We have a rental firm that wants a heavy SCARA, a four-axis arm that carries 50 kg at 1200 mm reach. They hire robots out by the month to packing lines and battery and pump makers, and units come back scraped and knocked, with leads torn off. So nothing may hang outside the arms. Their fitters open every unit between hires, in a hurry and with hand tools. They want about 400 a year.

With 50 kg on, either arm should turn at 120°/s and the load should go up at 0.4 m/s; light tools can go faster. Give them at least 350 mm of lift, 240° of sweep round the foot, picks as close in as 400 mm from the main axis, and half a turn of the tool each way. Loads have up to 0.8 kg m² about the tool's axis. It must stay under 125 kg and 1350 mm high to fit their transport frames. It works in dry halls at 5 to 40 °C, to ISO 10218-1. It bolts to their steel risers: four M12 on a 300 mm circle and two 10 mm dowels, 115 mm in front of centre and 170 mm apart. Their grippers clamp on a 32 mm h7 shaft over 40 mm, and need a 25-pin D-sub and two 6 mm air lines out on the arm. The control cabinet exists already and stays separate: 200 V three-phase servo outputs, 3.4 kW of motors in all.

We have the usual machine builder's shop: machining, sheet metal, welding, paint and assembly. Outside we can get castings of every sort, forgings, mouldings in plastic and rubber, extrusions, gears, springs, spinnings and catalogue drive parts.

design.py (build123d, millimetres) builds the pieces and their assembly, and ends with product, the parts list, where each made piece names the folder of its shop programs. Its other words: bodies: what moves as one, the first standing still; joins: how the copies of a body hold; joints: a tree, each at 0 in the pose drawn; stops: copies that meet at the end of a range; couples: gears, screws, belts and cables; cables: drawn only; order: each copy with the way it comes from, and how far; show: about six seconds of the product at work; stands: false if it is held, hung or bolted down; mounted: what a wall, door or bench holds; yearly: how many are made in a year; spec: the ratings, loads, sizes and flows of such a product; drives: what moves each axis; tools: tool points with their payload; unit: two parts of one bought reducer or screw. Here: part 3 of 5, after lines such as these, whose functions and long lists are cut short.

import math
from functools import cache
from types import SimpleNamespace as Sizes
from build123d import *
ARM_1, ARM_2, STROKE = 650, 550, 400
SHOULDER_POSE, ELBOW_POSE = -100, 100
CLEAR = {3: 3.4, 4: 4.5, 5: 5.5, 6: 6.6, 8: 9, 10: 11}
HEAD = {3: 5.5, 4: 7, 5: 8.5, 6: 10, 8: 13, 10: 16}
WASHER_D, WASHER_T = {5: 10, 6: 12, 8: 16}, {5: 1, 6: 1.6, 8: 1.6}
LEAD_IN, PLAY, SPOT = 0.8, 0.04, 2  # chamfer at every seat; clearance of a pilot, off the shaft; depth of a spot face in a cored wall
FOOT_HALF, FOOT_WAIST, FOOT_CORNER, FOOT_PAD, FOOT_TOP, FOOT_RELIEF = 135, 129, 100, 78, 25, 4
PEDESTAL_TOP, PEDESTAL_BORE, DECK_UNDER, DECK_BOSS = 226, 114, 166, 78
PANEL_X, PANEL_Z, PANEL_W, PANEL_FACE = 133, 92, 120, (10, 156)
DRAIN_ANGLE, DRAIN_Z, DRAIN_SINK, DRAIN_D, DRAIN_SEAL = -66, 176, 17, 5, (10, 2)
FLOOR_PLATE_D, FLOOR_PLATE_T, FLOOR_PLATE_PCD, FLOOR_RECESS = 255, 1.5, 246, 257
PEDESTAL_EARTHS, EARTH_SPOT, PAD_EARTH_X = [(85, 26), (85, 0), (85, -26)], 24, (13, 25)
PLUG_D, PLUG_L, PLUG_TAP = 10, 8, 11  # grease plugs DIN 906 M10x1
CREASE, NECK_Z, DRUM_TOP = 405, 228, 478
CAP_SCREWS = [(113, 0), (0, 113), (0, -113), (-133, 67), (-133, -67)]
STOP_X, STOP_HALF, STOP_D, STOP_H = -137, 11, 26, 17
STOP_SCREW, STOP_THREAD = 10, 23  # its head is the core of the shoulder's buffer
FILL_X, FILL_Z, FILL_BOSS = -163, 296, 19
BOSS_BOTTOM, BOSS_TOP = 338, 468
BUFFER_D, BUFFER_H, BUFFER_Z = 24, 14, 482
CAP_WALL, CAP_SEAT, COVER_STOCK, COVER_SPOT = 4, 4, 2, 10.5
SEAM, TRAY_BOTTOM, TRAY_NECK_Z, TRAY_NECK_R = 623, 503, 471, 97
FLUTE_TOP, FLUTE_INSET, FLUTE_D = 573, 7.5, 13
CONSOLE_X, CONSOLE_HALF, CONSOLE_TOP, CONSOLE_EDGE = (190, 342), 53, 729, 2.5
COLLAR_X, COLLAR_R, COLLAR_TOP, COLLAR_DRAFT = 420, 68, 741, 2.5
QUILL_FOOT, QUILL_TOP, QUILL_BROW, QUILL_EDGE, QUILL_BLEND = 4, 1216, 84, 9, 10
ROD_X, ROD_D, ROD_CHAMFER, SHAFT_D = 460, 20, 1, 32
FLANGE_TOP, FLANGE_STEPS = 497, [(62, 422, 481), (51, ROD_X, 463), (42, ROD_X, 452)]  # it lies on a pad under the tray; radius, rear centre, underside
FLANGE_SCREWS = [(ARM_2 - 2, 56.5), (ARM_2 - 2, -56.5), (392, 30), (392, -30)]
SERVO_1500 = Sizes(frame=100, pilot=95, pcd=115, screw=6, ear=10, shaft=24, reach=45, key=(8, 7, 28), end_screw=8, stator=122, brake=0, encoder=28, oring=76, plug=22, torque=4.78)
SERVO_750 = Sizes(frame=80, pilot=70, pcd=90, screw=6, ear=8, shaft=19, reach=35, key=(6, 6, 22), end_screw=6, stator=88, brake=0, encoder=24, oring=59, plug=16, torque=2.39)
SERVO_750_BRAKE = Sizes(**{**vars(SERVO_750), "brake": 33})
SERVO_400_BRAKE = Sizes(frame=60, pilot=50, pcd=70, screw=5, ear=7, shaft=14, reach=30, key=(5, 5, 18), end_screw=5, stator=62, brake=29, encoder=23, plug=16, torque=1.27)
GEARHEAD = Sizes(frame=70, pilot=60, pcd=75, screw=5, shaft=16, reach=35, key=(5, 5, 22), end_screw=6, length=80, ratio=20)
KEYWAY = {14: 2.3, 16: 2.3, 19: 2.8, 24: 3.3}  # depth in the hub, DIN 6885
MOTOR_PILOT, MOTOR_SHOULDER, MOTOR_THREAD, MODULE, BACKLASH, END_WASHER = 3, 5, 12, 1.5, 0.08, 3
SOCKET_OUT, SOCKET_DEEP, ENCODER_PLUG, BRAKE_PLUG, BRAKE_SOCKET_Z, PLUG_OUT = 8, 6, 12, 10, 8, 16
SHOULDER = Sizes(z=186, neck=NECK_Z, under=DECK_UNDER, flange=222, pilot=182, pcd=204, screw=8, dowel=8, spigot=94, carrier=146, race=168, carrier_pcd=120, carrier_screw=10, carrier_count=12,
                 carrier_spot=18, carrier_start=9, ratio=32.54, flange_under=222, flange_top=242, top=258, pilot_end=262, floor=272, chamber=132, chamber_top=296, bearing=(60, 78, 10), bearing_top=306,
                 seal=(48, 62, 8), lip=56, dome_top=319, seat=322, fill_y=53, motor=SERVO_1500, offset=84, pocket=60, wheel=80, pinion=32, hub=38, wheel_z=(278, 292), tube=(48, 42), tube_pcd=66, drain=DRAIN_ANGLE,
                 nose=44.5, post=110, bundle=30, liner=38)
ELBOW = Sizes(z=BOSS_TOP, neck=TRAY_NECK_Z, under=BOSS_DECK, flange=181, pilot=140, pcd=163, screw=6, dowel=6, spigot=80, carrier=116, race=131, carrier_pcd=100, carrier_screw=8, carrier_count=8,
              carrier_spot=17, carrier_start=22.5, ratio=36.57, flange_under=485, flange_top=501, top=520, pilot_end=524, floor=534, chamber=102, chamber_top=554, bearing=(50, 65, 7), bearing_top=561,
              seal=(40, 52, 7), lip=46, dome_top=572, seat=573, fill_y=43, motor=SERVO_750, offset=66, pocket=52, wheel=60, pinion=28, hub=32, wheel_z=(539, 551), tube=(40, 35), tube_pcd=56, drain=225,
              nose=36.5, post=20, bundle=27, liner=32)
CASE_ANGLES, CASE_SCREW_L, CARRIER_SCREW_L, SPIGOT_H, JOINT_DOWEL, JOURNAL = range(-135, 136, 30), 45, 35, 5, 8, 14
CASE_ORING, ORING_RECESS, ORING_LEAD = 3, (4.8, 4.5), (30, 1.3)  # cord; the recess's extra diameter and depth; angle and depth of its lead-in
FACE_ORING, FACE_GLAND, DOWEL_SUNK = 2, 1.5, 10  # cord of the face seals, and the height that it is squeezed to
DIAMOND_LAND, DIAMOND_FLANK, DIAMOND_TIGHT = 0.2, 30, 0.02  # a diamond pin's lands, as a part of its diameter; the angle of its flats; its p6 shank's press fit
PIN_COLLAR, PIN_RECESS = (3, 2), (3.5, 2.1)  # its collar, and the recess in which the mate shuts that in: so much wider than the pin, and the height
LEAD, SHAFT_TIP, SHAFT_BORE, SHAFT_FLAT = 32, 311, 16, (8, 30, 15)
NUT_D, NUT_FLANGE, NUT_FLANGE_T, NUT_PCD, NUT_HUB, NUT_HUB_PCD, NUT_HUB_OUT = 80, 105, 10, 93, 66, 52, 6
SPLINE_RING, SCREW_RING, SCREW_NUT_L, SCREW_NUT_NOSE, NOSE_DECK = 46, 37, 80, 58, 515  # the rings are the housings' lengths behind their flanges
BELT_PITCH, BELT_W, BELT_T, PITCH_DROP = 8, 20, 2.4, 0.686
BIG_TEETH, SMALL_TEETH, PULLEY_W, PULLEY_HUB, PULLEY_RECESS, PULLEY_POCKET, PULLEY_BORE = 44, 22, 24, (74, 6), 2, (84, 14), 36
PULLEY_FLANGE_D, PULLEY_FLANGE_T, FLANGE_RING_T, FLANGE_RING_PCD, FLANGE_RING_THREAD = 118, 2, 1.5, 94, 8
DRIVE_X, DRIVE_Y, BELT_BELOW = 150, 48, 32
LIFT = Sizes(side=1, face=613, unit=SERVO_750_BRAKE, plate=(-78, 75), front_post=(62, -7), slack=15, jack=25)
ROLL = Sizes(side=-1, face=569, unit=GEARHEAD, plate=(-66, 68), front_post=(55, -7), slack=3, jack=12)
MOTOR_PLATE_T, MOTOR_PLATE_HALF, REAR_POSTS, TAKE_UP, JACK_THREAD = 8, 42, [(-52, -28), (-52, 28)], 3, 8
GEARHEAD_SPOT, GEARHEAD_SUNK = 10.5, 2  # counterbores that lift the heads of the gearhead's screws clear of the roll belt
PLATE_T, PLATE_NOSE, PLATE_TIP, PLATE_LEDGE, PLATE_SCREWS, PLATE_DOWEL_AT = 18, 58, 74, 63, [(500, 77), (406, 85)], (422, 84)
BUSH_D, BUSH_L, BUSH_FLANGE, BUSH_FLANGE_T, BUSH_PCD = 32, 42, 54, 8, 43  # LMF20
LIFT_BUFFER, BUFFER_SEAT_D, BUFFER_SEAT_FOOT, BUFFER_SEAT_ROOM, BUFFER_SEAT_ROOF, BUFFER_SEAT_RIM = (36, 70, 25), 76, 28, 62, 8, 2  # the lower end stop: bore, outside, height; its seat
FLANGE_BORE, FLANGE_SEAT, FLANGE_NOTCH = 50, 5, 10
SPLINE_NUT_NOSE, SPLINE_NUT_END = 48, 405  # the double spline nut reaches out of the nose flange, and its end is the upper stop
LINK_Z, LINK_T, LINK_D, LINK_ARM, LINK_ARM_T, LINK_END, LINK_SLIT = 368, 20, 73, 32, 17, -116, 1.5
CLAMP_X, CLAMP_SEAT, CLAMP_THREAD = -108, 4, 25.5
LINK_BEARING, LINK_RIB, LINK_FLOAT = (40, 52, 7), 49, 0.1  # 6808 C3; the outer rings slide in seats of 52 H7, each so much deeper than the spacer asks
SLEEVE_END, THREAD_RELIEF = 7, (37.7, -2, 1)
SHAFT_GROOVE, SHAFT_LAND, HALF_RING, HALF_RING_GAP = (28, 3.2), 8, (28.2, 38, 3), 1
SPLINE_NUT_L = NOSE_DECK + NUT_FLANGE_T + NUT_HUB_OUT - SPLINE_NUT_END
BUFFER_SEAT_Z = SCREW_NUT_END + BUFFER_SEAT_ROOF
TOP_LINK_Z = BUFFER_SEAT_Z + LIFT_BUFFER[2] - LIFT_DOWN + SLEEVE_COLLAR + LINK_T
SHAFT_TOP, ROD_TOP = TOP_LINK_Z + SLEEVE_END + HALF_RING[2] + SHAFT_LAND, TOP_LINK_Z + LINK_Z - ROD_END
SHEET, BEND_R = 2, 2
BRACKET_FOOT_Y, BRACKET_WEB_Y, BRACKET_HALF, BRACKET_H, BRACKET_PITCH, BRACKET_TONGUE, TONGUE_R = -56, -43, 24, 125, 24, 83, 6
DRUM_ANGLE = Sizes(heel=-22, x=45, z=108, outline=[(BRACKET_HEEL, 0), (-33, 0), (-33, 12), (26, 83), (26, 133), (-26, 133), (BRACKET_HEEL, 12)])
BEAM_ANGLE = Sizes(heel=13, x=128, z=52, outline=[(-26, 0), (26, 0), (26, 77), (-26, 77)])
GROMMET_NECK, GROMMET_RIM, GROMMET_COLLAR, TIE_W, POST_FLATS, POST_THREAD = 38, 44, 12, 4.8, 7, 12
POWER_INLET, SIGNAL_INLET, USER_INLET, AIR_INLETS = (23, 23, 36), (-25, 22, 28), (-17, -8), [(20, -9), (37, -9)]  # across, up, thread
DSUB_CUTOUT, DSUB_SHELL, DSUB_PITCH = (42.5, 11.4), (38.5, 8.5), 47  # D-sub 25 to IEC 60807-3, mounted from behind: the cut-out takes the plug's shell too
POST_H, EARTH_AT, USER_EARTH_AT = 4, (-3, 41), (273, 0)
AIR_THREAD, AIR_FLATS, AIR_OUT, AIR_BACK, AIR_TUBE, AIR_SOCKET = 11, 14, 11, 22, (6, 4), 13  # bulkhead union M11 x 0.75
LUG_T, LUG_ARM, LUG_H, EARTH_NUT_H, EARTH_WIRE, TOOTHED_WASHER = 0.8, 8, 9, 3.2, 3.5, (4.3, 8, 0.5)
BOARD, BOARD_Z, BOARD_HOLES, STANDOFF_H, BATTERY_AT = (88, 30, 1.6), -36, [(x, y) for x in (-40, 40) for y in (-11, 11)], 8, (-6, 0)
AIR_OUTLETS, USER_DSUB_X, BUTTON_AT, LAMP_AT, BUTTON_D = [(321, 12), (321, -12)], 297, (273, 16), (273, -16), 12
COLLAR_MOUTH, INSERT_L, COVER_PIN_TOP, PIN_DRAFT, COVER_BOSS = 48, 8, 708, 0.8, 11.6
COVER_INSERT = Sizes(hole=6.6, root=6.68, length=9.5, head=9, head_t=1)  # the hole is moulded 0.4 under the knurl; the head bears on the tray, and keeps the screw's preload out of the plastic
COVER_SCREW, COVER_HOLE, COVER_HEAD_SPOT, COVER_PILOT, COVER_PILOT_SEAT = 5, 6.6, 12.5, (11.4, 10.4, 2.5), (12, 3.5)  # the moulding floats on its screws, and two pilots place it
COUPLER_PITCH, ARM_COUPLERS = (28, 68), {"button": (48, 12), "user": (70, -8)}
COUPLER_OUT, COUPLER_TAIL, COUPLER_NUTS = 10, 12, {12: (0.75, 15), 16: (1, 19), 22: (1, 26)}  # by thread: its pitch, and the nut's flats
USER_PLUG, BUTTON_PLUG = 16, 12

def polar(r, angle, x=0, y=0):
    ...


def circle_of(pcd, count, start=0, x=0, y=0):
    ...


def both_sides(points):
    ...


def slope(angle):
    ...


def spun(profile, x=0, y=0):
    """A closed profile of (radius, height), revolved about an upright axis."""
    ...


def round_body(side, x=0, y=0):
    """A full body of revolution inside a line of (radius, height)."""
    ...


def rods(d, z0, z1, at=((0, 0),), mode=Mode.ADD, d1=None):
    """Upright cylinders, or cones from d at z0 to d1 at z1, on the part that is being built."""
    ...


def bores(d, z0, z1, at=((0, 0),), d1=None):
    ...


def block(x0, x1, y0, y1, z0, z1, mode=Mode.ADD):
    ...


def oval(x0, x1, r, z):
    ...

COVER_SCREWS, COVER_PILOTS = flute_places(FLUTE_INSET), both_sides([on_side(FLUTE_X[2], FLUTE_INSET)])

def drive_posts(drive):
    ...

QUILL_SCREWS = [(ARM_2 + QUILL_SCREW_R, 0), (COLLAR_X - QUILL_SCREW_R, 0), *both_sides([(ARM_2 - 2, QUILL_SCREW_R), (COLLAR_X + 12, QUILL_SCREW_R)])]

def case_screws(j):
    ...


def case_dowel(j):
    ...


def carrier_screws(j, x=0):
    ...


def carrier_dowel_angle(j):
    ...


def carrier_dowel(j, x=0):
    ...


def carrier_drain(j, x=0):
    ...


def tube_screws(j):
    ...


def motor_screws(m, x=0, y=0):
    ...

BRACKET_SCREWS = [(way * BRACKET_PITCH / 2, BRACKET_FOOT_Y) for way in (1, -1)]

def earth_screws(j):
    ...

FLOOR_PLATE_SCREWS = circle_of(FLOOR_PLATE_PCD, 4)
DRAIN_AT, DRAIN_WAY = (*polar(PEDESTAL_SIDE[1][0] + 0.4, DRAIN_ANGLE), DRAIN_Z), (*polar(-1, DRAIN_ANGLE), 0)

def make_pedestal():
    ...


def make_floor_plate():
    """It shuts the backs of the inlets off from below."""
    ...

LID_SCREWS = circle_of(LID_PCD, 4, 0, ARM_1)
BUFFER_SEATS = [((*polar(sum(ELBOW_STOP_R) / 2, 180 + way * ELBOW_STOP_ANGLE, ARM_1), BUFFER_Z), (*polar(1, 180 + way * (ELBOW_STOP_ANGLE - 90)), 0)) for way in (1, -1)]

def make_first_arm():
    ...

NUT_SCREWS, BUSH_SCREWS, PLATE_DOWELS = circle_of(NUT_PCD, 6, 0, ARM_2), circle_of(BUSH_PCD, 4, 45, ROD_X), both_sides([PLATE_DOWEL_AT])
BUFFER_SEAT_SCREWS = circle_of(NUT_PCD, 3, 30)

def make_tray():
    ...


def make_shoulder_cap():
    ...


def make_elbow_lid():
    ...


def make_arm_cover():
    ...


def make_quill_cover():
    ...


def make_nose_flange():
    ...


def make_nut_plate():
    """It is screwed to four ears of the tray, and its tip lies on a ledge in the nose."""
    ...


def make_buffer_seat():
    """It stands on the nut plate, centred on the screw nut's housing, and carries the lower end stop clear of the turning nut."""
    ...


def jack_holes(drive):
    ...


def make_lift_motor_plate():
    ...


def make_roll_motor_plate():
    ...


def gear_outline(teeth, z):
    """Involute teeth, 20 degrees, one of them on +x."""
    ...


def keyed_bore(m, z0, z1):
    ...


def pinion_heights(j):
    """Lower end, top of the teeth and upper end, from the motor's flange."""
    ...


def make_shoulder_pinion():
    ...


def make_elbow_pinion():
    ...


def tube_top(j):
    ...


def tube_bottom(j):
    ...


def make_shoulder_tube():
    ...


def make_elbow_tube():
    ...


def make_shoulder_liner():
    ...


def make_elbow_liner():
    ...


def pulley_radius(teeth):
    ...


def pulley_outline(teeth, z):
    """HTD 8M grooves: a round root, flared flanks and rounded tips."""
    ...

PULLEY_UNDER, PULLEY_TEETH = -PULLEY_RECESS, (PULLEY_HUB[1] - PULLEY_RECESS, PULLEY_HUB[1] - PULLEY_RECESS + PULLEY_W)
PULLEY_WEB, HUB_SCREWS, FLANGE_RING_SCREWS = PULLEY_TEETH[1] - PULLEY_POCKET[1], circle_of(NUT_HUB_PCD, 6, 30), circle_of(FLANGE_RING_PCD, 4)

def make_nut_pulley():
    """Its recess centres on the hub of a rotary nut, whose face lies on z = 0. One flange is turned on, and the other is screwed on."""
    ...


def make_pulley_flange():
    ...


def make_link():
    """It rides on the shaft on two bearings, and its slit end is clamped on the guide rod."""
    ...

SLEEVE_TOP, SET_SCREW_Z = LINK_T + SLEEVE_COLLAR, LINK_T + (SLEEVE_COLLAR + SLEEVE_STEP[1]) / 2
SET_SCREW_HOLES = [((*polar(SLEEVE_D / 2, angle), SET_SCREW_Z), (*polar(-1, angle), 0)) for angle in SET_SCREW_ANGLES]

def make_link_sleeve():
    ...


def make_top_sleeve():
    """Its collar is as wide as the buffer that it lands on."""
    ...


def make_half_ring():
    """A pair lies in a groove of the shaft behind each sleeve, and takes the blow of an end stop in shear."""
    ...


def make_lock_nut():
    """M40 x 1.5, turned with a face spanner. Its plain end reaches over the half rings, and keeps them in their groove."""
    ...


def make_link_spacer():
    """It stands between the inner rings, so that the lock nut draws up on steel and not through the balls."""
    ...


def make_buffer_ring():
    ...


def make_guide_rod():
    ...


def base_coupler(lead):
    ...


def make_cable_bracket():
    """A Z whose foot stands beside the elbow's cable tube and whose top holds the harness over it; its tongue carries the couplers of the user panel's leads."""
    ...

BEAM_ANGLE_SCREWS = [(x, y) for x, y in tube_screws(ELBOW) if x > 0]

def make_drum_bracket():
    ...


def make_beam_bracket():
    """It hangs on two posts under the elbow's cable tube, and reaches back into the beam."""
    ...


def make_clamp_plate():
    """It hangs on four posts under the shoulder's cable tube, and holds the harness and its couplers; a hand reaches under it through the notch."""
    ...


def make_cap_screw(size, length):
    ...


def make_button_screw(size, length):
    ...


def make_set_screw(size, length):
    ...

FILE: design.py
def make_ring(bore, outside, z0, z1):
    with BuildPart() as ring:
        rods(outside, z0, z1)
        bores(bore, z0, z1)
    return ring.part


def make_washer(size):
    return make_ring(size + 0.3 + 0.1 * (size > 5), WASHER_D[size], 0, WASHER_T[size])


def make_dowel(d, length):
    return round_body([(d / 2 - 0.6, 0), (d / 2, 0.6), (d / 2, length - 0.6), (d / 2 - 0.6, length)])


def make_diamond_pin(d):
    """Its round shank is pressed in up to the collar, below z = 0. The head bears on two lands only, at +y and -y: it clocks its mate about a pilot that lies along x, and gives 0.1 each way toward it."""
    r, land = (d - PLAY) / 2, DIAMOND_LAND * d / 2
    shank, collar, seated, shoulder = (d + DIAMOND_TIGHT) / 2, (d + PIN_COLLAR[0]) / 2, -PIN_RECESS[1], PIN_COLLAR[1] - PIN_RECESS[1]
    with BuildPart() as pin:
        add(round_body([(r, shoulder), (r, DOWEL_SUNK - 1), (r - 0.6, DOWEL_SUNK)]))
        with BuildSketch(Plane.XY.offset(shoulder)):
            side = [(land, -r), (land + r * slope(DIAMOND_FLANK), 0), (land, r)]
            Polygon(*side, *[(-x, -y) for x, y in side], align=None)
        extrude(amount=DOWEL_SUNK - shoulder, mode=Mode.INTERSECT)
        add(round_body([(shank - 0.6, -DOWEL_SUNK), (shank, 0.6 - DOWEL_SUNK), (shank, seated), (collar, seated), (collar, shoulder)]))
    return pin.part


def make_oring(bore, cord):
    with BuildPart() as ring:
        Torus((bore + cord) / 2, cord / 2)
    return ring.part


def race(bore, outside, z0, z1, gap):
    """The line along which the two rings of a bearing face each other."""
    r, mid, ball = (bore + outside) / 4 + gap, (z0 + z1) / 2, (outside - bore) / 10
    return [(r - ball / 2, z0), (r - ball / 2, mid - ball - gap), (r + ball / 2, mid - ball - gap), (r + ball / 2, mid + ball + gap), (r - ball / 2, mid + ball + gap), (r - ball / 2, z1)]


def make_inner_ring(bore, outside, width):
    return spun([(bore / 2, width), (bore / 2, 0), *race(bore, outside, 0, width, 0)])


def make_outer_ring(bore, outside, width):
    return spun([(outside / 2, width), (outside / 2, 0), *race(bore, outside, 0, width, 0.05)])


def make_shaft_seal(bore, outside, width):
    r, rim = bore / 2, outside / 2
    return spun([(rim, 0), (rim, width), (r + 0.6, width), (r + 0.6, width / 2), (r - 0.2, 2.2), (r - 0.2, 1.6), (r + 1.2, 0.6), (r + 2.2, 0.6), (r + 2.2, width - 2), (rim - 1.5, width - 2), (rim - 1.5, 0)])


def main_bearing_heights(j):
    width = (j.race - j.carrier) / 2 + 6
    return (j.z + 8, j.z + 8 + width), (j.top - width, j.top)


def make_reducer_case(j):
    (_, lower), (upper, _) = main_bearing_heights(j)
    pilot, pins, low = (j.pilot - PLAY) / 2, j.carrier / 2 + 1, j.z + 3
    with BuildPart() as case:
        add(spun([(pins, low), (pilot, low), (pilot, j.flange_under), (j.flange / 2, j.flange_under), (j.flange / 2, j.flange_top), (pilot, j.flange_top), (pilot, j.top - 1), (pilot - 1, j.top),
                  (j.race / 2, j.top), (j.race / 2, upper), (pins, upper), (pins, lower), (j.race / 2, lower), (j.race / 2, j.z + 8), (pins, j.z + 8)]))
        bores(j.screw, j.flange_under, j.flange_top, case_screws(j))
        bores(j.dowel, j.flange_under, j.flange_top, [case_dowel(j)])
    return case.part


def make_main_bearing(j):
    (z0, z1), _ = main_bearing_heights(j)
    return make_ring(j.carrier + 0.06, j.race, 0, z1 - z0)


def make_reducer_carrier(j):
    spigot, bore, low, journal = (j.spigot - PLAY) / 2, j.tube[0] / 2, j.z - SPIGOT_H, j.z + JOURNAL
    with BuildPart() as carrier:
        add(spun([(bore, low + 2.7), (bore + 1.6, low + 2.7), (bore + 1.6, low), (spigot - 0.5, low), (spigot, low + 0.5), (spigot, j.z), (j.carrier / 2, j.z), (j.carrier / 2, j.top), (j.bearing[1] / 2, j.top),
                  (j.bearing[1] / 2, journal), (j.bearing[1] / 2 - 2.5, journal), (j.bearing[1] / 2 - 2.5, journal - 1), (bore, journal - 1)]))
        bores(j.carrier_screw, j.z, j.z + 20, carrier_screws(j))
        bores(JOINT_DOWEL, j.z, j.z + 12, [carrier_dowel(j)])
        bores(DRAIN_D, j.z, j.top, [carrier_drain(j)])
        bores(4, low, low + 10, tube_screws(j))
    return carrier.part


def make_centre_gear(j):
    """Its small wheel drives the reducer's crank gears; the pinion drives the large one. It runs in two ball bearings, one in the carrier and one in the link."""
    shoulder = j.z + JOURNAL + j.bearing[2]
    with BuildPart() as gear:
        extrude(gear_outline(j.wheel, j.wheel_z[0]), amount=j.wheel_z[1] - j.wheel_z[0], dir=(0, 0, 1))
        rods(j.bearing[0], j.z + JOURNAL, j.bearing_top)
        rods(j.bearing[0] + 4, shoulder, shoulder + 2)
        rods(j.bearing[1] - 2, shoulder + 2, j.top)
        rods(j.bearing[0] + 4, j.wheel_z[1], j.chamber_top)
        bores(j.tube[0] + 3, j.z, j.bearing_top)
    return gear.part


def motor_section(m, z, relieved):
    with BuildSketch(Plane.XY.offset(z)) as section:
        Rectangle(m.frame, m.frame)
        Circle(m.pcd / 2 + 1.2 * m.screw, mode=Mode.INTERSECT)
        with PolarLocations(m.pcd / 2 + 10 * relieved, 4, 45):
            SlotCenterToCenter(20, HEAD[m.screw] + 2, mode=Mode.SUBTRACT) if relieved else Circle(CLEAR[m.screw] / 2, mode=Mode.SUBTRACT)
    return section.sketch


def plug_section(d, z):
    """Round, with a flat as its key."""
    with BuildSketch(Plane.XY.offset(z)) as section:
        Circle(d / 2 - 2)
        with Locations((d / 2 - 1, 0)):
            Rectangle(4, d, mode=Mode.SUBTRACT)
    return section.sketch


def socket_place(m, encoder):
    """The mouth of a motor's power or encoder socket, which looks along +y."""
    y, z = (0.4 * m.frame, m.stator + m.brake + m.encoder / 2) if encoder else (m.frame / 2, m.stator - 14)
    return Pos(0, y + SOCKET_OUT, z) * Rot(-90, 0, 0)


def brake_socket_place(m):
    """The mouth of a brake's socket, which looks along -y."""
    return Pos(0, -m.frame / 2 - SOCKET_OUT, m.stator + BRAKE_SOCKET_Z) * Rot(90, 0, 0)


def socket(d):
    with BuildPart() as body:
        block(-d / 2 - 1, d / 2 + 1, -d / 2 - 1, d / 2 + 1, -SOCKET_OUT - 2, 0)
        extrude(plug_section(d, 0), amount=-SOCKET_DEEP, mode=Mode.SUBTRACT)
    return body.part


@cache
def make_plug(d):
    with BuildPart() as plug:
        add(round_body([(d / 2, 0), (d / 2, PLUG_OUT - 6), (d / 2 - 2.5, PLUG_OUT)]))
        extrude(plug_section(d, 0), amount=0.5 - SOCKET_DEEP)
    return plug.part


def make_coupler(d):
    """A round socket on a lead's end; its collar bears on z = 0, under the sheet."""
    r = d / 2
    with BuildPart() as coupler:
        add(round_body([(r - 2.5, -COUPLER_TAIL), (r, -5), (r, -2), (r + 2, -2), (r + 2, 0), (r, 0), (r, COUPLER_OUT)]))
        extrude(plug_section(d, COUPLER_OUT), amount=-SOCKET_DEEP, mode=Mode.SUBTRACT)
    return coupler.part


def make_stator(m):
    with BuildPart() as stator:
        extrude(motor_section(m, 0, False), amount=m.ear)
        extrude(motor_section(m, m.ear, True), amount=m.stator - m.ear)
        add(round_body([(m.pilot / 2 - 0.5, -MOTOR_PILOT), ((m.pilot - PLAY) / 2, 0.5 - MOTOR_PILOT), ((m.pilot - PLAY) / 2, 0)]))
        add(socket(m.plug).moved(socket_place(m, False)))
        bores(m.shaft + 6.06, -MOTOR_PILOT, m.stator)
        bores(0.55 * m.frame + 1, m.ear + 8, m.stator - 12)
    return stator.part

def key_place(m):
    """The key's inner face and lower end on a shaft."""
    return Pos(m.shaft / 2 + KEYWAY[m.shaft] - 0.3 - m.key[1], 0, 3 - m.reach)


def make_key(m):
    with BuildPart() as key:
        with BuildSketch(Plane.YZ):
            with Locations((0, m.key[2] / 2)):
                SlotOverall(m.key[2], m.key[0], rotation=90)
        extrude(amount=m.key[1])
    return key.part


def shaft_end(m):
    with BuildPart() as shaft:
        add(round_body([(m.shaft / 2 - 0.5, -m.reach), (m.shaft / 2, 0.5 - m.reach), (m.shaft / 2, -MOTOR_SHOULDER), (m.shaft / 2 + 3, -MOTOR_SHOULDER), (m.shaft / 2 + 3, 10)]))
        add(make_key(m).moved(key_place(m)), mode=Mode.SUBTRACT)
        bores(m.end_screw, -m.reach, 16 - m.reach)
    return shaft.part


def make_rotor(m):
    with BuildPart() as rotor:
        add(shaft_end(m))
        rods(m.shaft + 6, 0, m.stator + m.brake + 8)
        rods(0.55 * m.frame, m.ear + 8.05, m.stator - 12.05)
        if m.brake:
            rods(0.6 * m.frame, m.stator + 6, m.stator + 10)
    return rotor.part


def make_brake(m):
    with BuildPart() as brake:
        extrude(motor_section(m, m.stator, True), amount=m.brake)
        add(socket(BRAKE_PLUG).moved(brake_socket_place(m)))
        bores(m.shaft + 7, m.stator, m.stator + m.brake)
        bores(0.6 * m.frame + 2, m.stator + 5.8, m.stator + 10.2)
    return brake.part


def make_encoder(m):
    low = m.stator + m.brake
    with BuildPart() as encoder:
        add(round_body([(0.4 * m.frame, low), (0.4 * m.frame, low + m.encoder - 3), (0.4 * m.frame - 3, low + m.encoder)]))
        add(socket(ENCODER_PLUG).moved(socket_place(m, True)))
        bores(m.shaft + 7, low, low + 9)
    return encoder.part


def make_gearhead_case():
    g = GEARHEAD
    with BuildPart() as case:
        with BuildSketch():
            RectangleRounded(g.frame, g.frame, 4)
        extrude(amount=g.length)
        add(round_body([(g.pilot / 2 - 0.5, -MOTOR_PILOT), ((g.pilot - PLAY) / 2, 0.5 - MOTOR_PILOT), ((g.pilot - PLAY) / 2, 0)]))
        bores(g.shaft + 6.06, -MOTOR_PILOT, 14)
        bores(46, 14, 30)
        bores(28.06, 30, g.length)
        bores(SERVO_400_BRAKE.pilot, g.length - MOTOR_PILOT - 0.5, g.length)
        bores(g.screw, 0, 12, motor_screws(g))
        bores(g.screw, g.length - 12, g.length, motor_screws(SERVO_400_BRAKE))
    return case.part


def make_gearhead_output():
    with BuildPart() as output:
        add(shaft_end(GEARHEAD))
        rods(GEARHEAD.shaft + 6, 0, 15)
        rods(44, 14.05, 27)
    return output.part


def make_gearhead_sun():
    m, top = SERVO_400_BRAKE, GEARHEAD.length - MOTOR_SHOULDER
    with BuildPart() as sun:
        rods(34, 27.05, 29.95)
        rods(28, 29, top)
        keyed_bore(m, top, GEARHEAD.length - m.reach - 1)
    return sun.part


def make_motor_pulley(m):
    low = -BELT_BELOW - 1
    with BuildPart() as pulley:
        extrude(pulley_outline(SMALL_TEETH, low), amount=BELT_W + 2, dir=(0, 0, 1))
        rods(60, -m.reach - 0.5, low)
        rods(60, low + BELT_W + 2, low + BELT_W + 3.5)
        rods(36, low, -MOTOR_SHOULDER)
        keyed_bore(m, -MOTOR_SHOULDER, -m.reach - 0.5)
    return pulley.part


BELT_SPAN = math.hypot(ARM_2 - DRIVE_X, DRIVE_Y)


def make_belt():
    """The backing, from the nut's pulley at the origin to the motor's on -x; its teeth are left out"""
    big, small = pulley_radius(BIG_TEETH), pulley_radius(SMALL_TEETH)
    lean = 90 + math.degrees(math.asin((big - small) / BELT_SPAN))
    with BuildPart() as belt:
        for out, mode in ((BELT_T, Mode.ADD), (0, Mode.SUBTRACT)):
            with BuildSketch():
                with BuildLine():
                    a, b, c, d = polar(big + out, lean), polar(big + out, -lean), polar(small + out, -lean, -BELT_SPAN), polar(small + out, lean, -BELT_SPAN)
                    ThreePointArc(b, (big + out, 0), a)
                    Line(a, d)
                    ThreePointArc(d, (-BELT_SPAN - small - out, 0), c)
                    Line(c, b)
                make_face()
            extrude(amount=BELT_W, dir=(0, 0, 1), mode=mode)
    return belt.part


def make_quill_shaft():
    """Ball grooves are left out"""
    r = (SHAFT_D - 0.02) / 2
    with BuildPart() as shaft:
        add(round_body([(r - 1, SHAFT_TIP), (r, SHAFT_TIP + 1), (r, SHAFT_TOP - 1), (r - 1, SHAFT_TOP)]))  # tool seat 32 h7
        bores(SHAFT_BORE, SHAFT_TIP, SHAFT_TOP)
        for link_face, way in ((LINK_Z, -1), (TOP_LINK_Z, 1)):
            flank = link_face + way * (SLEEVE_END + HALF_RING[2])
            add(make_ring(SHAFT_GROOVE[0], SHAFT_D + 1, flank, flank - way * SHAFT_GROOVE[1]), mode=Mode.SUBTRACT)
        block(-r, r, -r, -SHAFT_FLAT[2], SHAFT_TIP + SHAFT_FLAT[0], SHAFT_TIP + SHAFT_FLAT[1], Mode.SUBTRACT)
    return shaft.part


def make_bore_cap():
    r = SHAFT_BORE / 2
    return spun([(0, 1.5), (r + 2, 1.5), (r + 2, 0), (r + 0.1, 0), (r + 0.1, -8), (r - 0.6, -10), (r - 1.6, -10), (r - 1.6, 0), (0, 0)])


def make_nut_housing(length):
    """The outer ring of a rotary nut; its flange bears on z = 0."""
    r = (NUT_D - PLAY) / 2
    with BuildPart() as ring:
        add(spun([(r - 0.5, -length), (r, 0.5 - length), (r, 0), (NUT_FLANGE / 2, 0), (NUT_FLANGE / 2, NUT_FLANGE_T), *race(NUT_HUB - 10, NUT_D, -length, NUT_FLANGE_T, 0.25)[::-1]]))
        bores(CLEAR[6], 0, NUT_FLANGE_T, circle_of(NUT_PCD, 6))
    return ring.part


def make_rotary_nut(length, ring, nose):
    face, hub, bore = NUT_FLANGE_T + NUT_HUB_OUT, (NUT_HUB - PLAY) / 2, SHAFT_D / 2 + 0.02
    end, line = face - length, race(NUT_HUB - 10, NUT_D, -ring, NUT_FLANGE_T, 0.2)
    with BuildPart() as nut:
        add(spun([(bore, end), (nose / 2 - LEAD_IN, end), (nose / 2, end + LEAD_IN), (nose / 2, -ring), *line, (hub, NUT_FLANGE_T), (hub, face), (bore, face)]))
        bores(5, face - 14, face, HUB_SCREWS)
    return nut.part


def make_bushing():
    with BuildPart() as bushing:
        rods(BUSH_FLANGE, 0, BUSH_FLANGE_T)
        add(round_body([(BUSH_D / 2 - 0.5, BUSH_FLANGE_T - BUSH_L), ((BUSH_D - 0.02) / 2, BUSH_FLANGE_T - BUSH_L + 0.5), ((BUSH_D - 0.02) / 2, 0)]))
        bores(ROD_D + 0.04, -BUSH_L, BUSH_L)
        bores(CLEAR[5], 0, BUSH_FLANGE_T, circle_of(BUSH_PCD, 4, 45))
    return bushing.part


def make_buffer(d, high, stud):
    with BuildPart() as buffer:
        rods(d, 0, high)
        fillet(buffer.edges().group_by(Axis.Z)[-1], 2)
        rods(stud, -2 * stud, 0)
    return buffer.part


def make_cover_insert():
    """Its head's face lies on z = 0. The knurl's teeth, 7 across, melt into the boss and are left out"""
    i = COVER_INSERT
    with BuildPart() as insert:
        rods(i.head, -i.head_t, 0)
        rods(i.root, -i.length, 0)
        bores(COVER_SCREW, -i.length, 0)
    return insert.part


def make_grommet(j):
    """A cable tie draws its split collar shut on the harness."""
    bore, neck, rim = j.bundle / 2, GROMMET_NECK / 2, GROMMET_RIM / 2
    return spun([(bore, -GROMMET_COLLAR), (neck, -GROMMET_COLLAR), (neck, -4), (rim, -4), (rim, -SHEET), (neck, -SHEET), (neck, 0), (rim, 0), (rim, 2), (bore, 2)])


def make_cable_tie():
    with BuildPart() as tie:
        rods(GROMMET_NECK + 2, 0, TIE_W)
        block(0, GROMMET_NECK / 2 + 6, -3, 3, -1, TIE_W + 1)
        bores(GROMMET_NECK - 0.6, -1, TIE_W + 1)
    return tie.part


def make_hex_post(length):
    """Its stud points to -z, and its other end is tapped."""
    with BuildPart() as post:
        add(make_nut(4, POST_FLATS, length))
        rods(4, -POST_THREAD, length - POST_THREAD)
    return post.part


def make_earth_lug():
    with BuildPart() as lug:
        extrude(oval(0, LUG_ARM, 4, 0), amount=LUG_T)
        rods(EARTH_WIRE + 1, 0, LUG_H, [(LUG_ARM, 0)])
        bores(4.3, 0, LUG_T)
    return lug.part


def make_air_union():
    """Its hexagon bears on z = 0; a tube pushes into each end."""
    with BuildPart() as union:
        add(make_nut(AIR_THREAD - 1, AIR_FLATS, 4))
        rods(AIR_THREAD, -AIR_BACK, AIR_OUT)
        bores(AIR_TUBE[1], -AIR_BACK, AIR_OUT)
        bores(AIR_TUBE[0], AIR_OUT - AIR_SOCKET, AIR_OUT)
        bores(AIR_TUBE[0], -AIR_BACK, AIR_SOCKET - AIR_BACK)
    return union.part


def make_jack_post():
    """It holds a D-sub socket, and takes the screw of its plug."""
    with BuildPart() as post:
        add(make_nut(2, 5, POST_H))
        rods(3, -5, 1)
        bores(3, 1, POST_H)
    return post.part


def make_bulkhead(hole, flange, out, back, bore=0):
    """A round panel part whose collar bears on z = 0, with its thread behind."""
    with BuildPart() as part:
        rods(flange, 0, min(out, 2.5))
        rods(hole, -back, out)
        if bore:
            bores(bore, out - min(out, 6), out)
    return part.part


def make_nut(hole, flats, high=3):
    with BuildPart() as nut:
        with BuildSketch():
            RegularPolygon(flats / 2, 6, major_radius=False)
            Circle(hole / 2, mode=Mode.SUBTRACT)
        extrude(amount=high)
    return nut.part


def make_coupler_nut(d):
    return Pos(0, 0, SHEET) * Rot(0, 0, 30) * make_nut(d, COUPLER_NUTS[d][1])


def make_dsub():
    """D-sub 25; its flange lies on the panel, and its inserts are tapped M3."""
    with BuildPart() as dsub:
        with BuildSketch():
            RectangleRounded(DSUB_PITCH + 6, 12.5, 1)
        extrude(amount=-3)
        with BuildSketch():
            RectangleRounded(*DSUB_SHELL, 2.5)
        extrude(amount=6)
        block(-20, 20, -5, 5, -12, 0)
        bores(3, -3, 0, circle_of(DSUB_PITCH, 2))
    return dsub.part


def make_battery():
    """An AA lithium cell in its holder."""
    with BuildPart() as battery:
        block(-28.5, 28.5, -8.2, 8.2, 0, 7)
        for way in (1, -1):
            block(way * 25.3, way * 28.5, -8.2, 8.2, 0, 14)
        with Locations((0, 0, 9)):
            Cylinder(7.2, 51, rotation=(0, 90, 0))
    return battery.part


# ---------------------------------------------------------------- places

BASE, OVER = Location(), Rot(180, 0, 0)
AHEAD = Rot(0, 0, 180)  # the first arm in the middle of its range
FIRST = AHEAD * Rot(0, 0, SHOULDER_POSE)
ELBOW_BOSS = FIRST * Pos(ARM_1, 0, 0)
SECOND = ELBOW_BOSS * Rot(0, 0, ELBOW_POSE)
NOSE = SECOND * Pos(ARM_2, 0, 0)
SHOULDER_MOTOR, ELBOW_MOTOR = FIRST * Pos(-SHOULDER.offset, 0, SHOULDER.seat), SECOND * Pos(-ELBOW.offset, 0, ELBOW.seat)
LIFT_PLATE, ROLL_PLATE = (SECOND * Pos(DRIVE_X, drive.side * DRIVE_Y, drive.face) for drive in (LIFT, ROLL))
LIFT_MOTOR, ROLL_GEARHEAD = LIFT_PLATE * Rot(0, 0, 90), ROLL_PLATE * Rot(0, 0, 90)
ROLL_MOTOR = ROLL_GEARHEAD * Pos(0, 0, GEARHEAD.length)
MOTORS = [(SHOULDER_MOTOR, SERVO_1500), (ELBOW_MOTOR, SERVO_750), (LIFT_MOTOR, SERVO_750_BRAKE), (ROLL_MOTOR, SERVO_400_BRAKE)]
SPLINE_NUT, SCREW_NUT = NOSE * Pos(0, 0, NOSE_DECK), NOSE * Pos(0, 0, SEAM) * OVER
NUT_PULLEYS = [nut * Pos(0, 0, NUT_FLANGE_T + NUT_HUB_OUT) for nut in (SPLINE_NUT, SCREW_NUT)]
LINKS = [NOSE * Pos(0, 0, LINK_Z), NOSE * Pos(0, 0, TOP_LINK_Z) * OVER]
BUSHINGS = [SECOND * Pos(ROD_X, 0, z) for z in (NOSE_DECK, SEAM + PLATE_T)]
DRUM_BRACKET, ELBOW_BRACKET = FIRST * Pos(0, 0, SHOULDER.seat), SECOND * Pos(0, 0, ELBOW.seat)
BEAM_BRACKET, CLAMP_PLATE_Z = ELBOW_BOSS * Pos(0, 0, tube_bottom(ELBOW) - ELBOW.post) * Rot(0, 180, 0), tube_bottom(SHOULDER) - SHOULDER.post - SHEET
REAR_PANEL = Location(Plane((PANEL_X, 0, PANEL_Z), x_dir=(0, 1, 0), z_dir=(1, 0, 0)))
BOARD_PLACE = REAR_PANEL * Pos(0, BOARD_Z, SHEET - STANDOFF_H) * Rot(0, 180, 0)
CONSOLE = SECOND * Pos(0, 0, CONSOLE_TOP)
DSUBS = [REAR_PANEL * Pos(*USER_INLET), CONSOLE * Pos(USER_DSUB_X, 0, 0) * Rot(0, 0, 90)]
AIR_PORTS = [REAR_PANEL * Pos(*at) for at in AIR_INLETS] + [CONSOLE * Pos(*at) for at in AIR_OUTLETS]
EARTH_STUDS = [REAR_PANEL * Pos(*EARTH_AT) * Rot(0, 0, -90), CONSOLE * Pos(*USER_EARTH_AT)]
PANEL_LUGS = [stud * OVER * Pos(0, 0, TOOTHED_WASHER[2] + EARTH_NUT_H) for stud in EARTH_STUDS]
PEDESTAL_LUGS = [Pos(*at, DECK_UNDER + SPOT) * OVER for at in PEDESTAL_EARTHS]
DECKS, CASES = [(BASE, SHOULDER), (ELBOW_BOSS, ELBOW)], [(FIRST, SHOULDER), (SECOND, ELBOW)]
ARM_LUGS, TRAY_LUGS = ([frame * Pos(*at, j.seat) * Rot(0, 0, 90) for at in earth_screws(j)] for frame, j in CASES)
CASTING_LUGS = PEDESTAL_LUGS + ARM_LUGS + TRAY_LUGS
INLET_BACK, LAMP_BACK = 16, 16
CLAMPS = [Pos(0, 0, CLAMP_PLATE_Z + SHEET), *[place * Pos(angle.x, 0, angle.z) * Rot(0, -90, 0) for place, angle in ((DRUM_BRACKET, DRUM_ANGLE), (BEAM_BRACKET, BEAM_ANGLE))],
          ELBOW_BRACKET * Pos(0, 0, BRACKET_H - SHEET) * OVER]
POWER_LEADS, ENCODER_LEADS = ([f"{axis} {kind}" for axis in ("shoulder", "elbow", "lift", "roll")] for kind in ("power", "encoder"))


def couplers(*leads, z=0):
    """The places of some leads' couplers: on the clamp plate, then on the elbow's bracket."""
    return [Pos(*base_coupler(lead), CLAMP_PLATE_Z + z) for lead in leads] + [ELBOW_BRACKET * Pos(*ARM_COUPLERS[lead], BRACKET_H - SHEET + z) for lead in leads if lead in ARM_COUPLERS]


def liner_places(frame, j):
    return [frame * Pos(0, 0, tube_bottom(j)) * OVER, frame * Pos(0, 0, tube_top(j))]


def spread(frame, points, z, turn=BASE):
    return [frame * Pos(x, y, z) * turn for x, y in points]


def entering(frame, at, along, sunk=0):
    """The place of a screw or stud that goes in at a point, along a direction."""
    return frame * Location(Plane(Vector(at) + Vector(along) * sunk, z_dir=-Vector(along)))


def jack_places(plate, drive):
    """Each tip touches the M6 screw in its slot."""
    return [entering(plate, at, along, REAR_POSTS[0][0] - 3 - drive.jack - drive.plate[0]) for at, along in jack_holes(drive)]


def belt_place(drive):
    return NOSE * Pos(0, 0, drive.face - BELT_BELOW) * Rot(0, 0, -drive.side * math.degrees(math.atan2(DRIVE_Y, ARM_2 - DRIVE_X)))


def end_washer(m):
    return make_ring(m.end_screw + 0.5, m.shaft + 6, 0, END_WASHER)


if __name__ == "__main__":
    shoulder_bearing, elbow_bearing = make_main_bearing(SHOULDER), make_main_bearing(ELBOW)
    grease_plug = make_set_screw(PLUG_D, PLUG_L)
    link, lock_nut, nut_pulley, pulley_flange = make_link(), make_lock_nut(), make_nut_pulley(), make_pulley_flange()
    link_inner, link_outer, bushing, belt = make_inner_ring(*LINK_BEARING), make_outer_ring(*LINK_BEARING), make_bushing(), make_belt()
    dsub, cover_insert, shoulder_liner, elbow_liner = make_dsub(), make_cover_insert(), make_shoulder_liner(), make_elbow_liner()
    air_fitting, air_nut, jack_post, earth_lug, earth_nut = make_air_union(), make_nut(AIR_THREAD, AIR_FLATS), make_jack_post(), make_earth_lug(), make_nut(4, 7, EARTH_NUT_H)
    spacer, half_ring, cable_tie, drain_oring = make_link_spacer(), make_half_ring(), make_cable_tie(), make_oring(*DRAIN_SEAL)
    link_bearings = [place * Pos(0, 0, z) for place in LINKS for z in (0, LINK_T - LINK_BEARING[2])]
    assembly = Compound(children=[
        BASE * make_pedestal(),  # Pedestal-1
        Pos(0, 0, FOOT_RELIEF - FLOOR_PLATE_T) * make_floor_plate(),  # Floor plate-1
        *[place * make_button_screw(4, 8) for place in spread(BASE, FLOOR_PLATE_SCREWS, FOOT_RELIEF - FLOOR_PLATE_T, OVER)],  # Floor plate screw
        BASE * make_reducer_carrier(SHOULDER),  # Shoulder reducer carrier-1
        FIRST * make_reducer_case(SHOULDER),  # Shoulder reducer case-1
        *[FIRST * Pos(0, 0, z) * shoulder_bearing for z, _ in main_bearing_heights(SHOULDER)],  # Shoulder main bearing
        FIRST * Rot(0, 0, 180 / SHOULDER.wheel) * make_centre_gear(SHOULDER),  # Shoulder centre gear-1
        FIRST * Pos(0, 0, SHOULDER.z + JOURNAL) * make_inner_ring(*SHOULDER.bearing),  # Shoulder lower bearing inner-1
        BASE * Pos(0, 0, SHOULDER.z + JOURNAL) * make_outer_ring(*SHOULDER.bearing),  # Shoulder lower bearing outer-1
        FIRST * Pos(0, 0, SHOULDER.chamber_top) * make_inner_ring(*SHOULDER.bearing),  # Shoulder gear bearing inner-1
        FIRST * Pos(0, 0, SHOULDER.chamber_top) * make_outer_ring(*SHOULDER.bearing),  # Shoulder gear bearing outer-1
        FIRST * Pos(0, 0, SHOULDER.bearing_top + 1) * make_shaft_seal(*SHOULDER.seal),  # Shoulder seal-1
        FIRST * Pos(0, 0, SHOULDER.flange_top + 2.5) * make_oring(SHOULDER.pilot - PLAY, CASE_ORING),  # Shoulder case O-ring-1
        BASE * make_shoulder_tube(),  # Shoulder tube-1
        Pos(0, 0, SHOULDER.z - SPIGOT_H + 1.3) * make_oring(SHOULDER.tube[0], 2),  # Shoulder tube O-ring-1
        *[place * shoulder_liner for place in liner_places(BASE, SHOULDER)],  # Shoulder liner
        *[place * make_hex_post(SHOULDER.post) for place in spread(BASE, tube_screws(SHOULDER), tube_bottom(SHOULDER), OVER)],  # Shoulder post
        *[place * make_cap_screw(10, CARRIER_SCREW_L) for place in spread(BASE, carrier_screws(SHOULDER), SHOULDER.under + SPOT, OVER)],  # Shoulder carrier screw
        *[place * make_washer(8) for place in spread(FIRST, case_screws(SHOULDER), SHOULDER.floor - SPOT)],  # Shoulder case washer
        *[place * make_cap_screw(8, CASE_SCREW_L) for place in spread(FIRST, case_screws(SHOULDER), SHOULDER.floor - SPOT + WASHER_T[8])],  # Shoulder case screw
        FIRST * Pos(*case_dowel(SHOULDER), SHOULDER.flange_top) * OVER * make_diamond_pin(SHOULDER.dowel),  # Shoulder case dowel-1
        SHOULDER_MOTOR * make_stator(SERVO_1500),  # Shoulder stator-1
        SHOULDER_MOTOR * make_rotor(SERVO_1500),  # Shoulder rotor-1
        SHOULDER_MOTOR * make_encoder(SERVO_1500),  # Shoulder encoder-1
        SHOULDER_MOTOR * Pos(0, 0, -MOTOR_PILOT - FACE_GLAND / 2) * make_oring(SERVO_1500.oring, FACE_ORING),  # Shoulder motor O-ring-1
        SHOULDER_MOTOR * make_shoulder_pinion(),  # Shoulder pinion-1
        SHOULDER_MOTOR * key_place(SERVO_1500) * make_key(SERVO_1500),  # Shoulder key-1
        SHOULDER_MOTOR * Pos(0, 0, pinion_heights(SHOULDER)[0]) * OVER * end_washer(SERVO_1500),  # Shoulder end washer-1
        SHOULDER_MOTOR * Pos(0, 0, pinion_heights(SHOULDER)[0] - END_WASHER) * OVER * make_cap_screw(8, 16),  # Shoulder end screw-1
        FIRST * make_first_arm(),  # First arm-1
        FIRST * Pos(0, 0, DRUM_TOP) * make_shoulder_cap(),  # Shoulder cap-1
        ELBOW_BOSS * Pos(0, 0, BOSS_BOTTOM) * OVER * make_elbow_lid(),  # Elbow lid-1
        *[place * make_button_screw(5, 12) for place in spread(FIRST, CAP_SCREWS, DRUM_TOP + CAP_SEAT)],  # Cap screw
        *[place * make_button_screw(5, 12) for place in spread(FIRST, LID_SCREWS, BOSS_BOTTOM - CAP_SEAT, OVER)],  # Lid screw
        FIRST * Pos(STOP_X, 0, NECK_Z) * OVER * make_cap_screw(STOP_SCREW, 20),  # Shoulder stop screw-1
        FIRST * Pos(STOP_X, 0, NECK_Z) * OVER * make_ring(HEAD[STOP_SCREW] + 0.1, STOP_D, 0, STOP_H),  # Shoulder buffer-1
        *[entering(FIRST, at, along) * make_buffer(BUFFER_D, BUFFER_H, 6) for at, along in BUFFER_SEATS],  # Elbow buffer
        ELBOW_BOSS * make_reducer_carrier(ELBOW),  # Elbow reducer carrier-1
        SECOND * make_reducer_case(ELBOW),  # Elbow reducer case-1
        *[SECOND * Pos(0, 0, z) * elbow_bearing for z, _ in main_bearing_heights(ELBOW)],  # Elbow main bearing
        SECOND * Rot(0, 0, 180 / ELBOW.wheel) * make_centre_gear(ELBOW),  # Elbow centre gear-1
        SECOND * Pos(0, 0, ELBOW.z + JOURNAL) * make_inner_ring(*ELBOW.bearing),  # Elbow lower bearing inner-1
        ELBOW_BOSS * Pos(0, 0, ELBOW.z + JOURNAL) * make_outer_ring(*ELBOW.bearing),  # Elbow lower bearing outer-1
        SECOND * Pos(0, 0, ELBOW.chamber_top) * make_inner_ring(*ELBOW.bearing),  # Elbow gear bearing inner-1
        SECOND * Pos(0, 0, ELBOW.chamber_top) * make_outer_ring(*ELBOW.bearing),  # Elbow gear bearing outer-1
        SECOND * Pos(0, 0, ELBOW.bearing_top + 1) * make_shaft_seal(*ELBOW.seal),  # Elbow seal-1
        SECOND * Pos(0, 0, ELBOW.flange_top + 2.5) * make_oring(ELBOW.pilot - PLAY, CASE_ORING),  # Elbow case O-ring-1
        ELBOW_BOSS * make_elbow_tube(),  # Elbow tube-1
        ELBOW_BOSS * Pos(0, 0, ELBOW.z - SPIGOT_H + 1.3) * make_oring(ELBOW.tube[0], 2),  # Elbow tube O-ring-1
        *[place * elbow_liner for place in liner_places(ELBOW_BOSS, ELBOW)],  # Elbow liner
        *[place * make_hex_post(ELBOW.post) for place in spread(BEAM_BRACKET, BEAM_ANGLE_SCREWS, -ELBOW.post)],  # Elbow post
        *[place * make_cap_screw(4, 12) for place in spread(ELBOW_BOSS, BEAM_ANGLE_SCREWS, tube_bottom(ELBOW), OVER)],  # Tube screw
        *[place * make_washer(8) for place in spread(ELBOW_BOSS, carrier_screws(ELBOW), ELBOW.under + SPOT, OVER)],  # Elbow carrier washer
        *[place * make_cap_screw(8, CARRIER_SCREW_L) for place in spread(ELBOW_BOSS, carrier_screws(ELBOW), ELBOW.under + SPOT - WASHER_T[8], OVER)],  # Elbow carrier screw
        *[place * make_washer(6) for place in spread(SECOND, case_screws(ELBOW), ELBOW.floor - SPOT)],  # Elbow case washer
        *[place * make_cap_screw(6, CASE_SCREW_L) for place in spread(SECOND, case_screws(ELBOW), ELBOW.floor - SPOT + WASHER_T[6])],  # Elbow case screw
        SECOND * Pos(*case_dowel(ELBOW), ELBOW.flange_top) * OVER * make_diamond_pin(ELBOW.dowel),  # Elbow case dowel-1
        Pos(0, 0, CLAMP_PLATE_Z) * make_clamp_plate(),  # Clamp plate-1
        *[place * make_cap_screw(4, 8) for place in spread(BASE, tube_screws(SHOULDER), CLAMP_PLATE_Z, OVER)],  # Clamp plate screw
        *[frame * Pos(*carrier_dowel(j), j.z) * Rot(0, 0, carrier_dowel_angle(j)) * make_diamond_pin(JOINT_DOWEL) for frame, j in DECKS],  # Carrier dowel
        *[frame * Pos(*carrier_drain(j), j.z - FACE_GLAND / 2) * drain_oring for frame, j in DECKS],  # Drain O-ring
        ELBOW_MOTOR * make_stator(SERVO_750),  # Elbow stator-1
        ELBOW_MOTOR * make_rotor(SERVO_750),  # Elbow rotor-1
        ELBOW_MOTOR * make_encoder(SERVO_750),  # Elbow encoder-1
        ELBOW_MOTOR * Pos(0, 0, -MOTOR_PILOT - FACE_GLAND / 2) * make_oring(SERVO_750.oring, FACE_ORING),  # Elbow motor O-ring-1
        ELBOW_MOTOR * make_elbow_pinion(),  # Elbow pinion-1
        *[frame * key_place(m) * make_key(m) for frame, m in MOTORS[1:3]],  # Motor key
        ELBOW_MOTOR * Pos(0, 0, pinion_heights(ELBOW)[0]) * OVER * end_washer(SERVO_750),  # End washer-1
        ELBOW_MOTOR * Pos(0, 0, pinion_heights(ELBOW)[0] - END_WASHER) * OVER * make_cap_screw(6, 16),  # End screw-1
        *[place * make_cap_screw(6, 20) for place in spread(SHOULDER_MOTOR, motor_screws(SERVO_1500), SERVO_1500.ear)],  # Shoulder motor screw
        *[place * make_cap_screw(6, 16) for place in spread(ELBOW_MOTOR, motor_screws(SERVO_750), SERVO_750.ear)],  # Elbow motor screw
        entering(BASE, DRAIN_AT, DRAIN_WAY, 3.5) * grease_plug,  # Grease plug-1
        entering(FIRST, (FILL_X, 0, FILL_Z), (1, 0, 0), 0.5) * grease_plug,  # Grease plug-2
        *[frame * Pos(0, j.fill_y, j.seat - 0.5) * grease_plug for frame, j in CASES],  # Grease plug
        ELBOW_BOSS * Pos(*carrier_drain(ELBOW), ELBOW.under + 0.5) * OVER * grease_plug,  # Grease plug-5
        SECOND * make_tray(),  # Tray-1
        SECOND * make_nose_flange(),  # Nose flange-1
        *[place * make_cap_screw(5, 16) for place in spread(SECOND, FLANGE_SCREWS, FLANGE_TOP - FLANGE_SEAT, OVER)],  # Flange screw
        SPLINE_NUT * make_nut_housing(SPLINE_RING),  # Spline nut housing-1
        SPLINE_NUT * make_rotary_nut(SPLINE_NUT_L, SPLINE_RING, SPLINE_NUT_NOSE),  # Spline nut-1
        SCREW_NUT * make_nut_housing(SCREW_RING),  # Screw nut housing-1
        SCREW_NUT * make_rotary_nut(SCREW_NUT_L, SCREW_RING, SCREW_NUT_NOSE),  # Screw nut-1
        NOSE * make_quill_shaft(),  # Quill shaft-1
        NOSE * Pos(0, 0, SHAFT_TOP) * make_bore_cap(),  # Bore cap-1
        *[place * make_cap_screw(6, 20) for nut in (SPLINE_NUT, SCREW_NUT) for place in spread(nut, circle_of(NUT_PCD, 6), NUT_FLANGE_T)],  # Nut screw
        *[place * nut_pulley for place in NUT_PULLEYS],  # Nut pulley
        *[place * make_cap_screw(5, 25) for pulley in NUT_PULLEYS for place in spread(pulley, HUB_SCREWS, PULLEY_WEB)],  # Pulley screw
        *[place * Pos(0, 0, PULLEY_TEETH[1]) * pulley_flange for place in NUT_PULLEYS],  # Pulley flange
        *[place * make_button_screw(3, 8) for pulley in NUT_PULLEYS for place in spread(pulley, FLANGE_RING_SCREWS, PULLEY_TEETH[1] + FLANGE_RING_T)],  # Pulley flange screw
        SECOND * make_nut_plate(),  # Nut plate-1
        *[place * make_cap_screw(6, 30) for place in spread(SECOND, both_sides(PLATE_SCREWS), SEAM + PLATE_T)],  # Nut plate screw

        SECOND * Pos(*PLATE_DOWELS[0], SEAM - 11) * make_dowel(6, 20),  # Nut plate dowel-1
        SECOND * Pos(*PLATE_DOWELS[1], SEAM) * Rot(0, 0, 90) * make_diamond_pin(6),  # Nut plate diamond pin-1
        NOSE * make_buffer_seat(),  # Buffer seat-1
        *[place * make_cap_screw(5, 40) for place in spread(NOSE, BUFFER_SEAT_SCREWS, SEAM + PLATE_T + BUFFER_SEAT_FOOT)],  # Buffer seat screw
        NOSE * Pos(0, 0, BUFFER_SEAT_Z) * make_ring(*LIFT_BUFFER[:2], 0, LIFT_BUFFER[2]),  # Lift buffer-1
        *[place * bushing for place in BUSHINGS],  # Rod bushing
        *[place * make_cap_screw(5, 16) for bush in BUSHINGS for place in spread(bush, circle_of(BUSH_PCD, 4, 45), BUSH_FLANGE_T)],  # Bushing screw
        LIFT_PLATE * make_lift_motor_plate(),  # Lift motor plate-1
        LIFT_MOTOR * make_stator(SERVO_750_BRAKE),  # Lift stator-1
        LIFT_MOTOR * make_rotor(SERVO_750_BRAKE),  # Lift rotor-1
        LIFT_MOTOR * make_brake(SERVO_750_BRAKE),  # Lift brake-1
        LIFT_MOTOR * make_encoder(SERVO_750_BRAKE),  # Lift encoder-1
        LIFT_MOTOR * make_motor_pulley(SERVO_750_BRAKE),  # Lift pulley-1
        LIFT_MOTOR * Pos(0, 0, -SERVO_750.reach - 0.5) * OVER * end_washer(SERVO_750),  # End washer-2
        LIFT_MOTOR * Pos(0, 0, -SERVO_750.reach - 0.5 - END_WASHER) * OVER * make_cap_screw(6, 16),  # End screw-2
        *[place * make_cap_screw(6, 16) for place in spread(LIFT_MOTOR, motor_screws(SERVO_750), SERVO_750.ear)],  # Lift motor screw
        ROLL_PLATE * make_roll_motor_plate(),  # Roll motor plate-1
        ROLL_GEARHEAD * make_gearhead_case(),  # Gearhead case-1
        ROLL_GEARHEAD * make_gearhead_output(),  # Gearhead output-1
        ROLL_GEARHEAD * make_gearhead_sun(),  # Gearhead sun-1
        ROLL_GEARHEAD * key_place(GEARHEAD) * make_key(GEARHEAD),  # Gearhead key-1
        ROLL_GEARHEAD * make_motor_pulley(GEARHEAD),  # Roll pulley-1
        ROLL_GEARHEAD * Pos(0, 0, -GEARHEAD.reach - 0.5) * OVER * end_washer(SERVO_750),  # End washer-3
        ROLL_GEARHEAD * Pos(0, 0, -GEARHEAD.reach - 0.5 - END_WASHER) * OVER * make_cap_screw(6, 16),  # End screw-3
        *[place * make_button_screw(5, 16) for place in spread(ROLL_GEARHEAD, motor_screws(GEARHEAD), GEARHEAD_SUNK - MOTOR_PLATE_T, OVER)],  # Gearhead screw
        ROLL_MOTOR * make_stator(SERVO_400_BRAKE),  # Roll stator-1
        ROLL_MOTOR * make_rotor(SERVO_400_BRAKE),  # Roll rotor-1
        ROLL_MOTOR * make_brake(SERVO_400_BRAKE),  # Roll brake-1
        ROLL_MOTOR * make_encoder(SERVO_400_BRAKE),  # Roll encoder-1
        ROLL_MOTOR * key_place(SERVO_400_BRAKE) * make_key(SERVO_400_BRAKE),  # Roll key-1
        *[place * make_cap_screw(5, 16) for place in spread(ROLL_MOTOR, motor_screws(SERVO_400_BRAKE), SERVO_400_BRAKE.ear)],  # Roll motor screw
        *[place * make_washer(6) for drive in (ROLL, LIFT) for place in spread(SECOND, drive_posts(drive), drive.face)],  # Slot washer
        *[place * make_cap_screw(6, 20) for drive in (ROLL, LIFT) for place in spread(SECOND, drive_posts(drive), drive.face + WASHER_T[6])],  # Slot screw
        *[place * make_set_screw(4, ROLL.jack) for place in jack_places(ROLL_PLATE, ROLL)],  # Tension screw
        *[place * make_set_screw(4, LIFT.jack) for place in jack_places(LIFT_PLATE, LIFT)],  # Lift tension screw
        belt_place(ROLL) * belt,  # Roll belt-1
        belt_place(LIFT) * belt,  # Lift belt-1
        SECOND * Pos(ROD_X, 0, 0) * make_guide_rod(),  # Guide rod-1
        *[place * link for place in LINKS],  # Link
        LINKS[0] * make_link_sleeve(),  # Link sleeve-1
        LINKS[1] * make_top_sleeve(),  # Top sleeve-1
        *[place * Pos(0, 0, LINK_BEARING[2]) * spacer for place in LINKS],  # Link spacer
        *[place * lock_nut for place in LINKS],  # Lock nut
        *[place * Pos(0, 0, -SLEEVE_END - HALF_RING[2]) * Rot(0, 0, turn) * half_ring for place in LINKS for turn in (90, -90)],  # Half ring
        LINKS[0] * Pos(0, 0, SLEEVE_TOP) * make_buffer_ring(),  # Buffer ring-1
        *[place * link_inner for place in link_bearings],  # Link bearing inner
        *[place * link_outer for place in link_bearings],  # Link bearing outer
        *[entering(place, at, along, 1) * make_set_screw(4, 8) for place in LINKS for at, along in SET_SCREW_HOLES],  # Sleeve set screw
        *[entering(place, (CLAMP_X, -LINK_ARM / 2, LINK_T / 2), (0, 1, 0), CLAMP_SEAT) * make_cap_screw(5, 20) for place in LINKS],  # Clamp screw
        SECOND * make_arm_cover(),  # Arm cover-1
        *[SECOND * Pos(*at, SEAM - COVER_PILOT_SEAT[1] * (at in COVER_PILOTS)) * OVER * cover_insert for at in COVER_SCREWS],  # Cover insert
        *[place * make_washer(COVER_SCREW) for place in spread(SECOND, COVER_SCREWS, FLUTE_TOP, OVER)],  # Cover washer
        *[place * make_cap_screw(COVER_SCREW, 60) for place in spread(SECOND, COVER_SCREWS, FLUTE_TOP - WASHER_T[COVER_SCREW], OVER)],  # Cover screw
        *[place * make_ring(4, 5, -INSERT_L, 0) for place in spread(SECOND, QUILL_SCREWS, COLLAR_TOP)],  # Small insert
        SECOND * make_quill_cover(),  # Quill cover-1
        *[place * make_cap_screw(4, 10) for place in spread(SECOND, QUILL_SCREWS, COLLAR_TOP + QUILL_FOOT)],  # Quill cover screw
        DRUM_BRACKET * make_drum_bracket(),  # Drum bracket-1
        BEAM_BRACKET * make_beam_bracket(),  # Beam bracket-1
        ELBOW_BRACKET * make_cable_bracket(),  # Cable bracket-1
        *[place * make_grommet(SHOULDER) for place in CLAMPS[:2]],  # Harness grommet
        *[place * make_grommet(ELBOW) for place in CLAMPS[2:]],  # Elbow grommet
        *[place * Pos(0, 0, 1.5 - GROMMET_COLLAR) * cable_tie for place in CLAMPS],  # Harness tie
        *[place * make_cap_screw(4, 8) for frame, at in ((DRUM_BRACKET, BRACKET_SCREWS), (ELBOW_BRACKET, BRACKET_SCREWS), (BEAM_BRACKET, BEAM_ANGLE_SCREWS)) for place in spread(frame, at, SHEET)],  # Bracket screw
        *[place * make_coupler(SERVO_1500.plug) for place in couplers(POWER_LEADS[0])],  # Shoulder power coupler
        *[place * make_coupler(SERVO_750.plug) for place in couplers(*POWER_LEADS[1:])],  # Power coupler
        *[place * make_coupler(ENCODER_PLUG) for place in couplers(*ENCODER_LEADS)],  # Encoder coupler
        *[place * make_coupler(USER_PLUG) for place in couplers("user")],  # User coupler
        *[place * make_coupler(BUTTON_PLUG) for place in couplers("button")],  # Button coupler
        *[place * make_coupler_nut(SERVO_1500.plug) for place in couplers(POWER_LEADS[0])],  # Large coupler nut
        *[place * make_coupler_nut(USER_PLUG) for place in couplers(*POWER_LEADS[1:], "user")],  # Coupler nut
        *[place * make_coupler_nut(BUTTON_PLUG) for place in couplers(*ENCODER_LEADS, "button")],  # Small coupler nut
        *[place * make_plug(SERVO_1500.plug) for place in [SHOULDER_MOTOR * socket_place(SERVO_1500, False), *couplers(POWER_LEADS[0], z=COUPLER_OUT)]],  # Shoulder power plug
        *[place * make_plug(SERVO_750.plug) for place in [frame * socket_place(m, False) for frame, m in MOTORS[1:]] + couplers(*POWER_LEADS[1:], z=COUPLER_OUT)],  # Power plug
        *[place * make_plug(ENCODER_PLUG) for place in [frame * socket_place(m, True) for frame, m in MOTORS] + couplers(*ENCODER_LEADS, z=COUPLER_OUT)],  # Encoder plug
        *[place * make_plug(USER_PLUG) for place in couplers("user", z=COUPLER_OUT)],  # User plug
        *[place * make_plug(BUTTON_PLUG) for place in couplers("button", z=COUPLER_OUT)],  # Button plug
        *[frame * brake_socket_place(m) * make_plug(BRAKE_PLUG) for frame, m in MOTORS[2:]],  # Brake plug
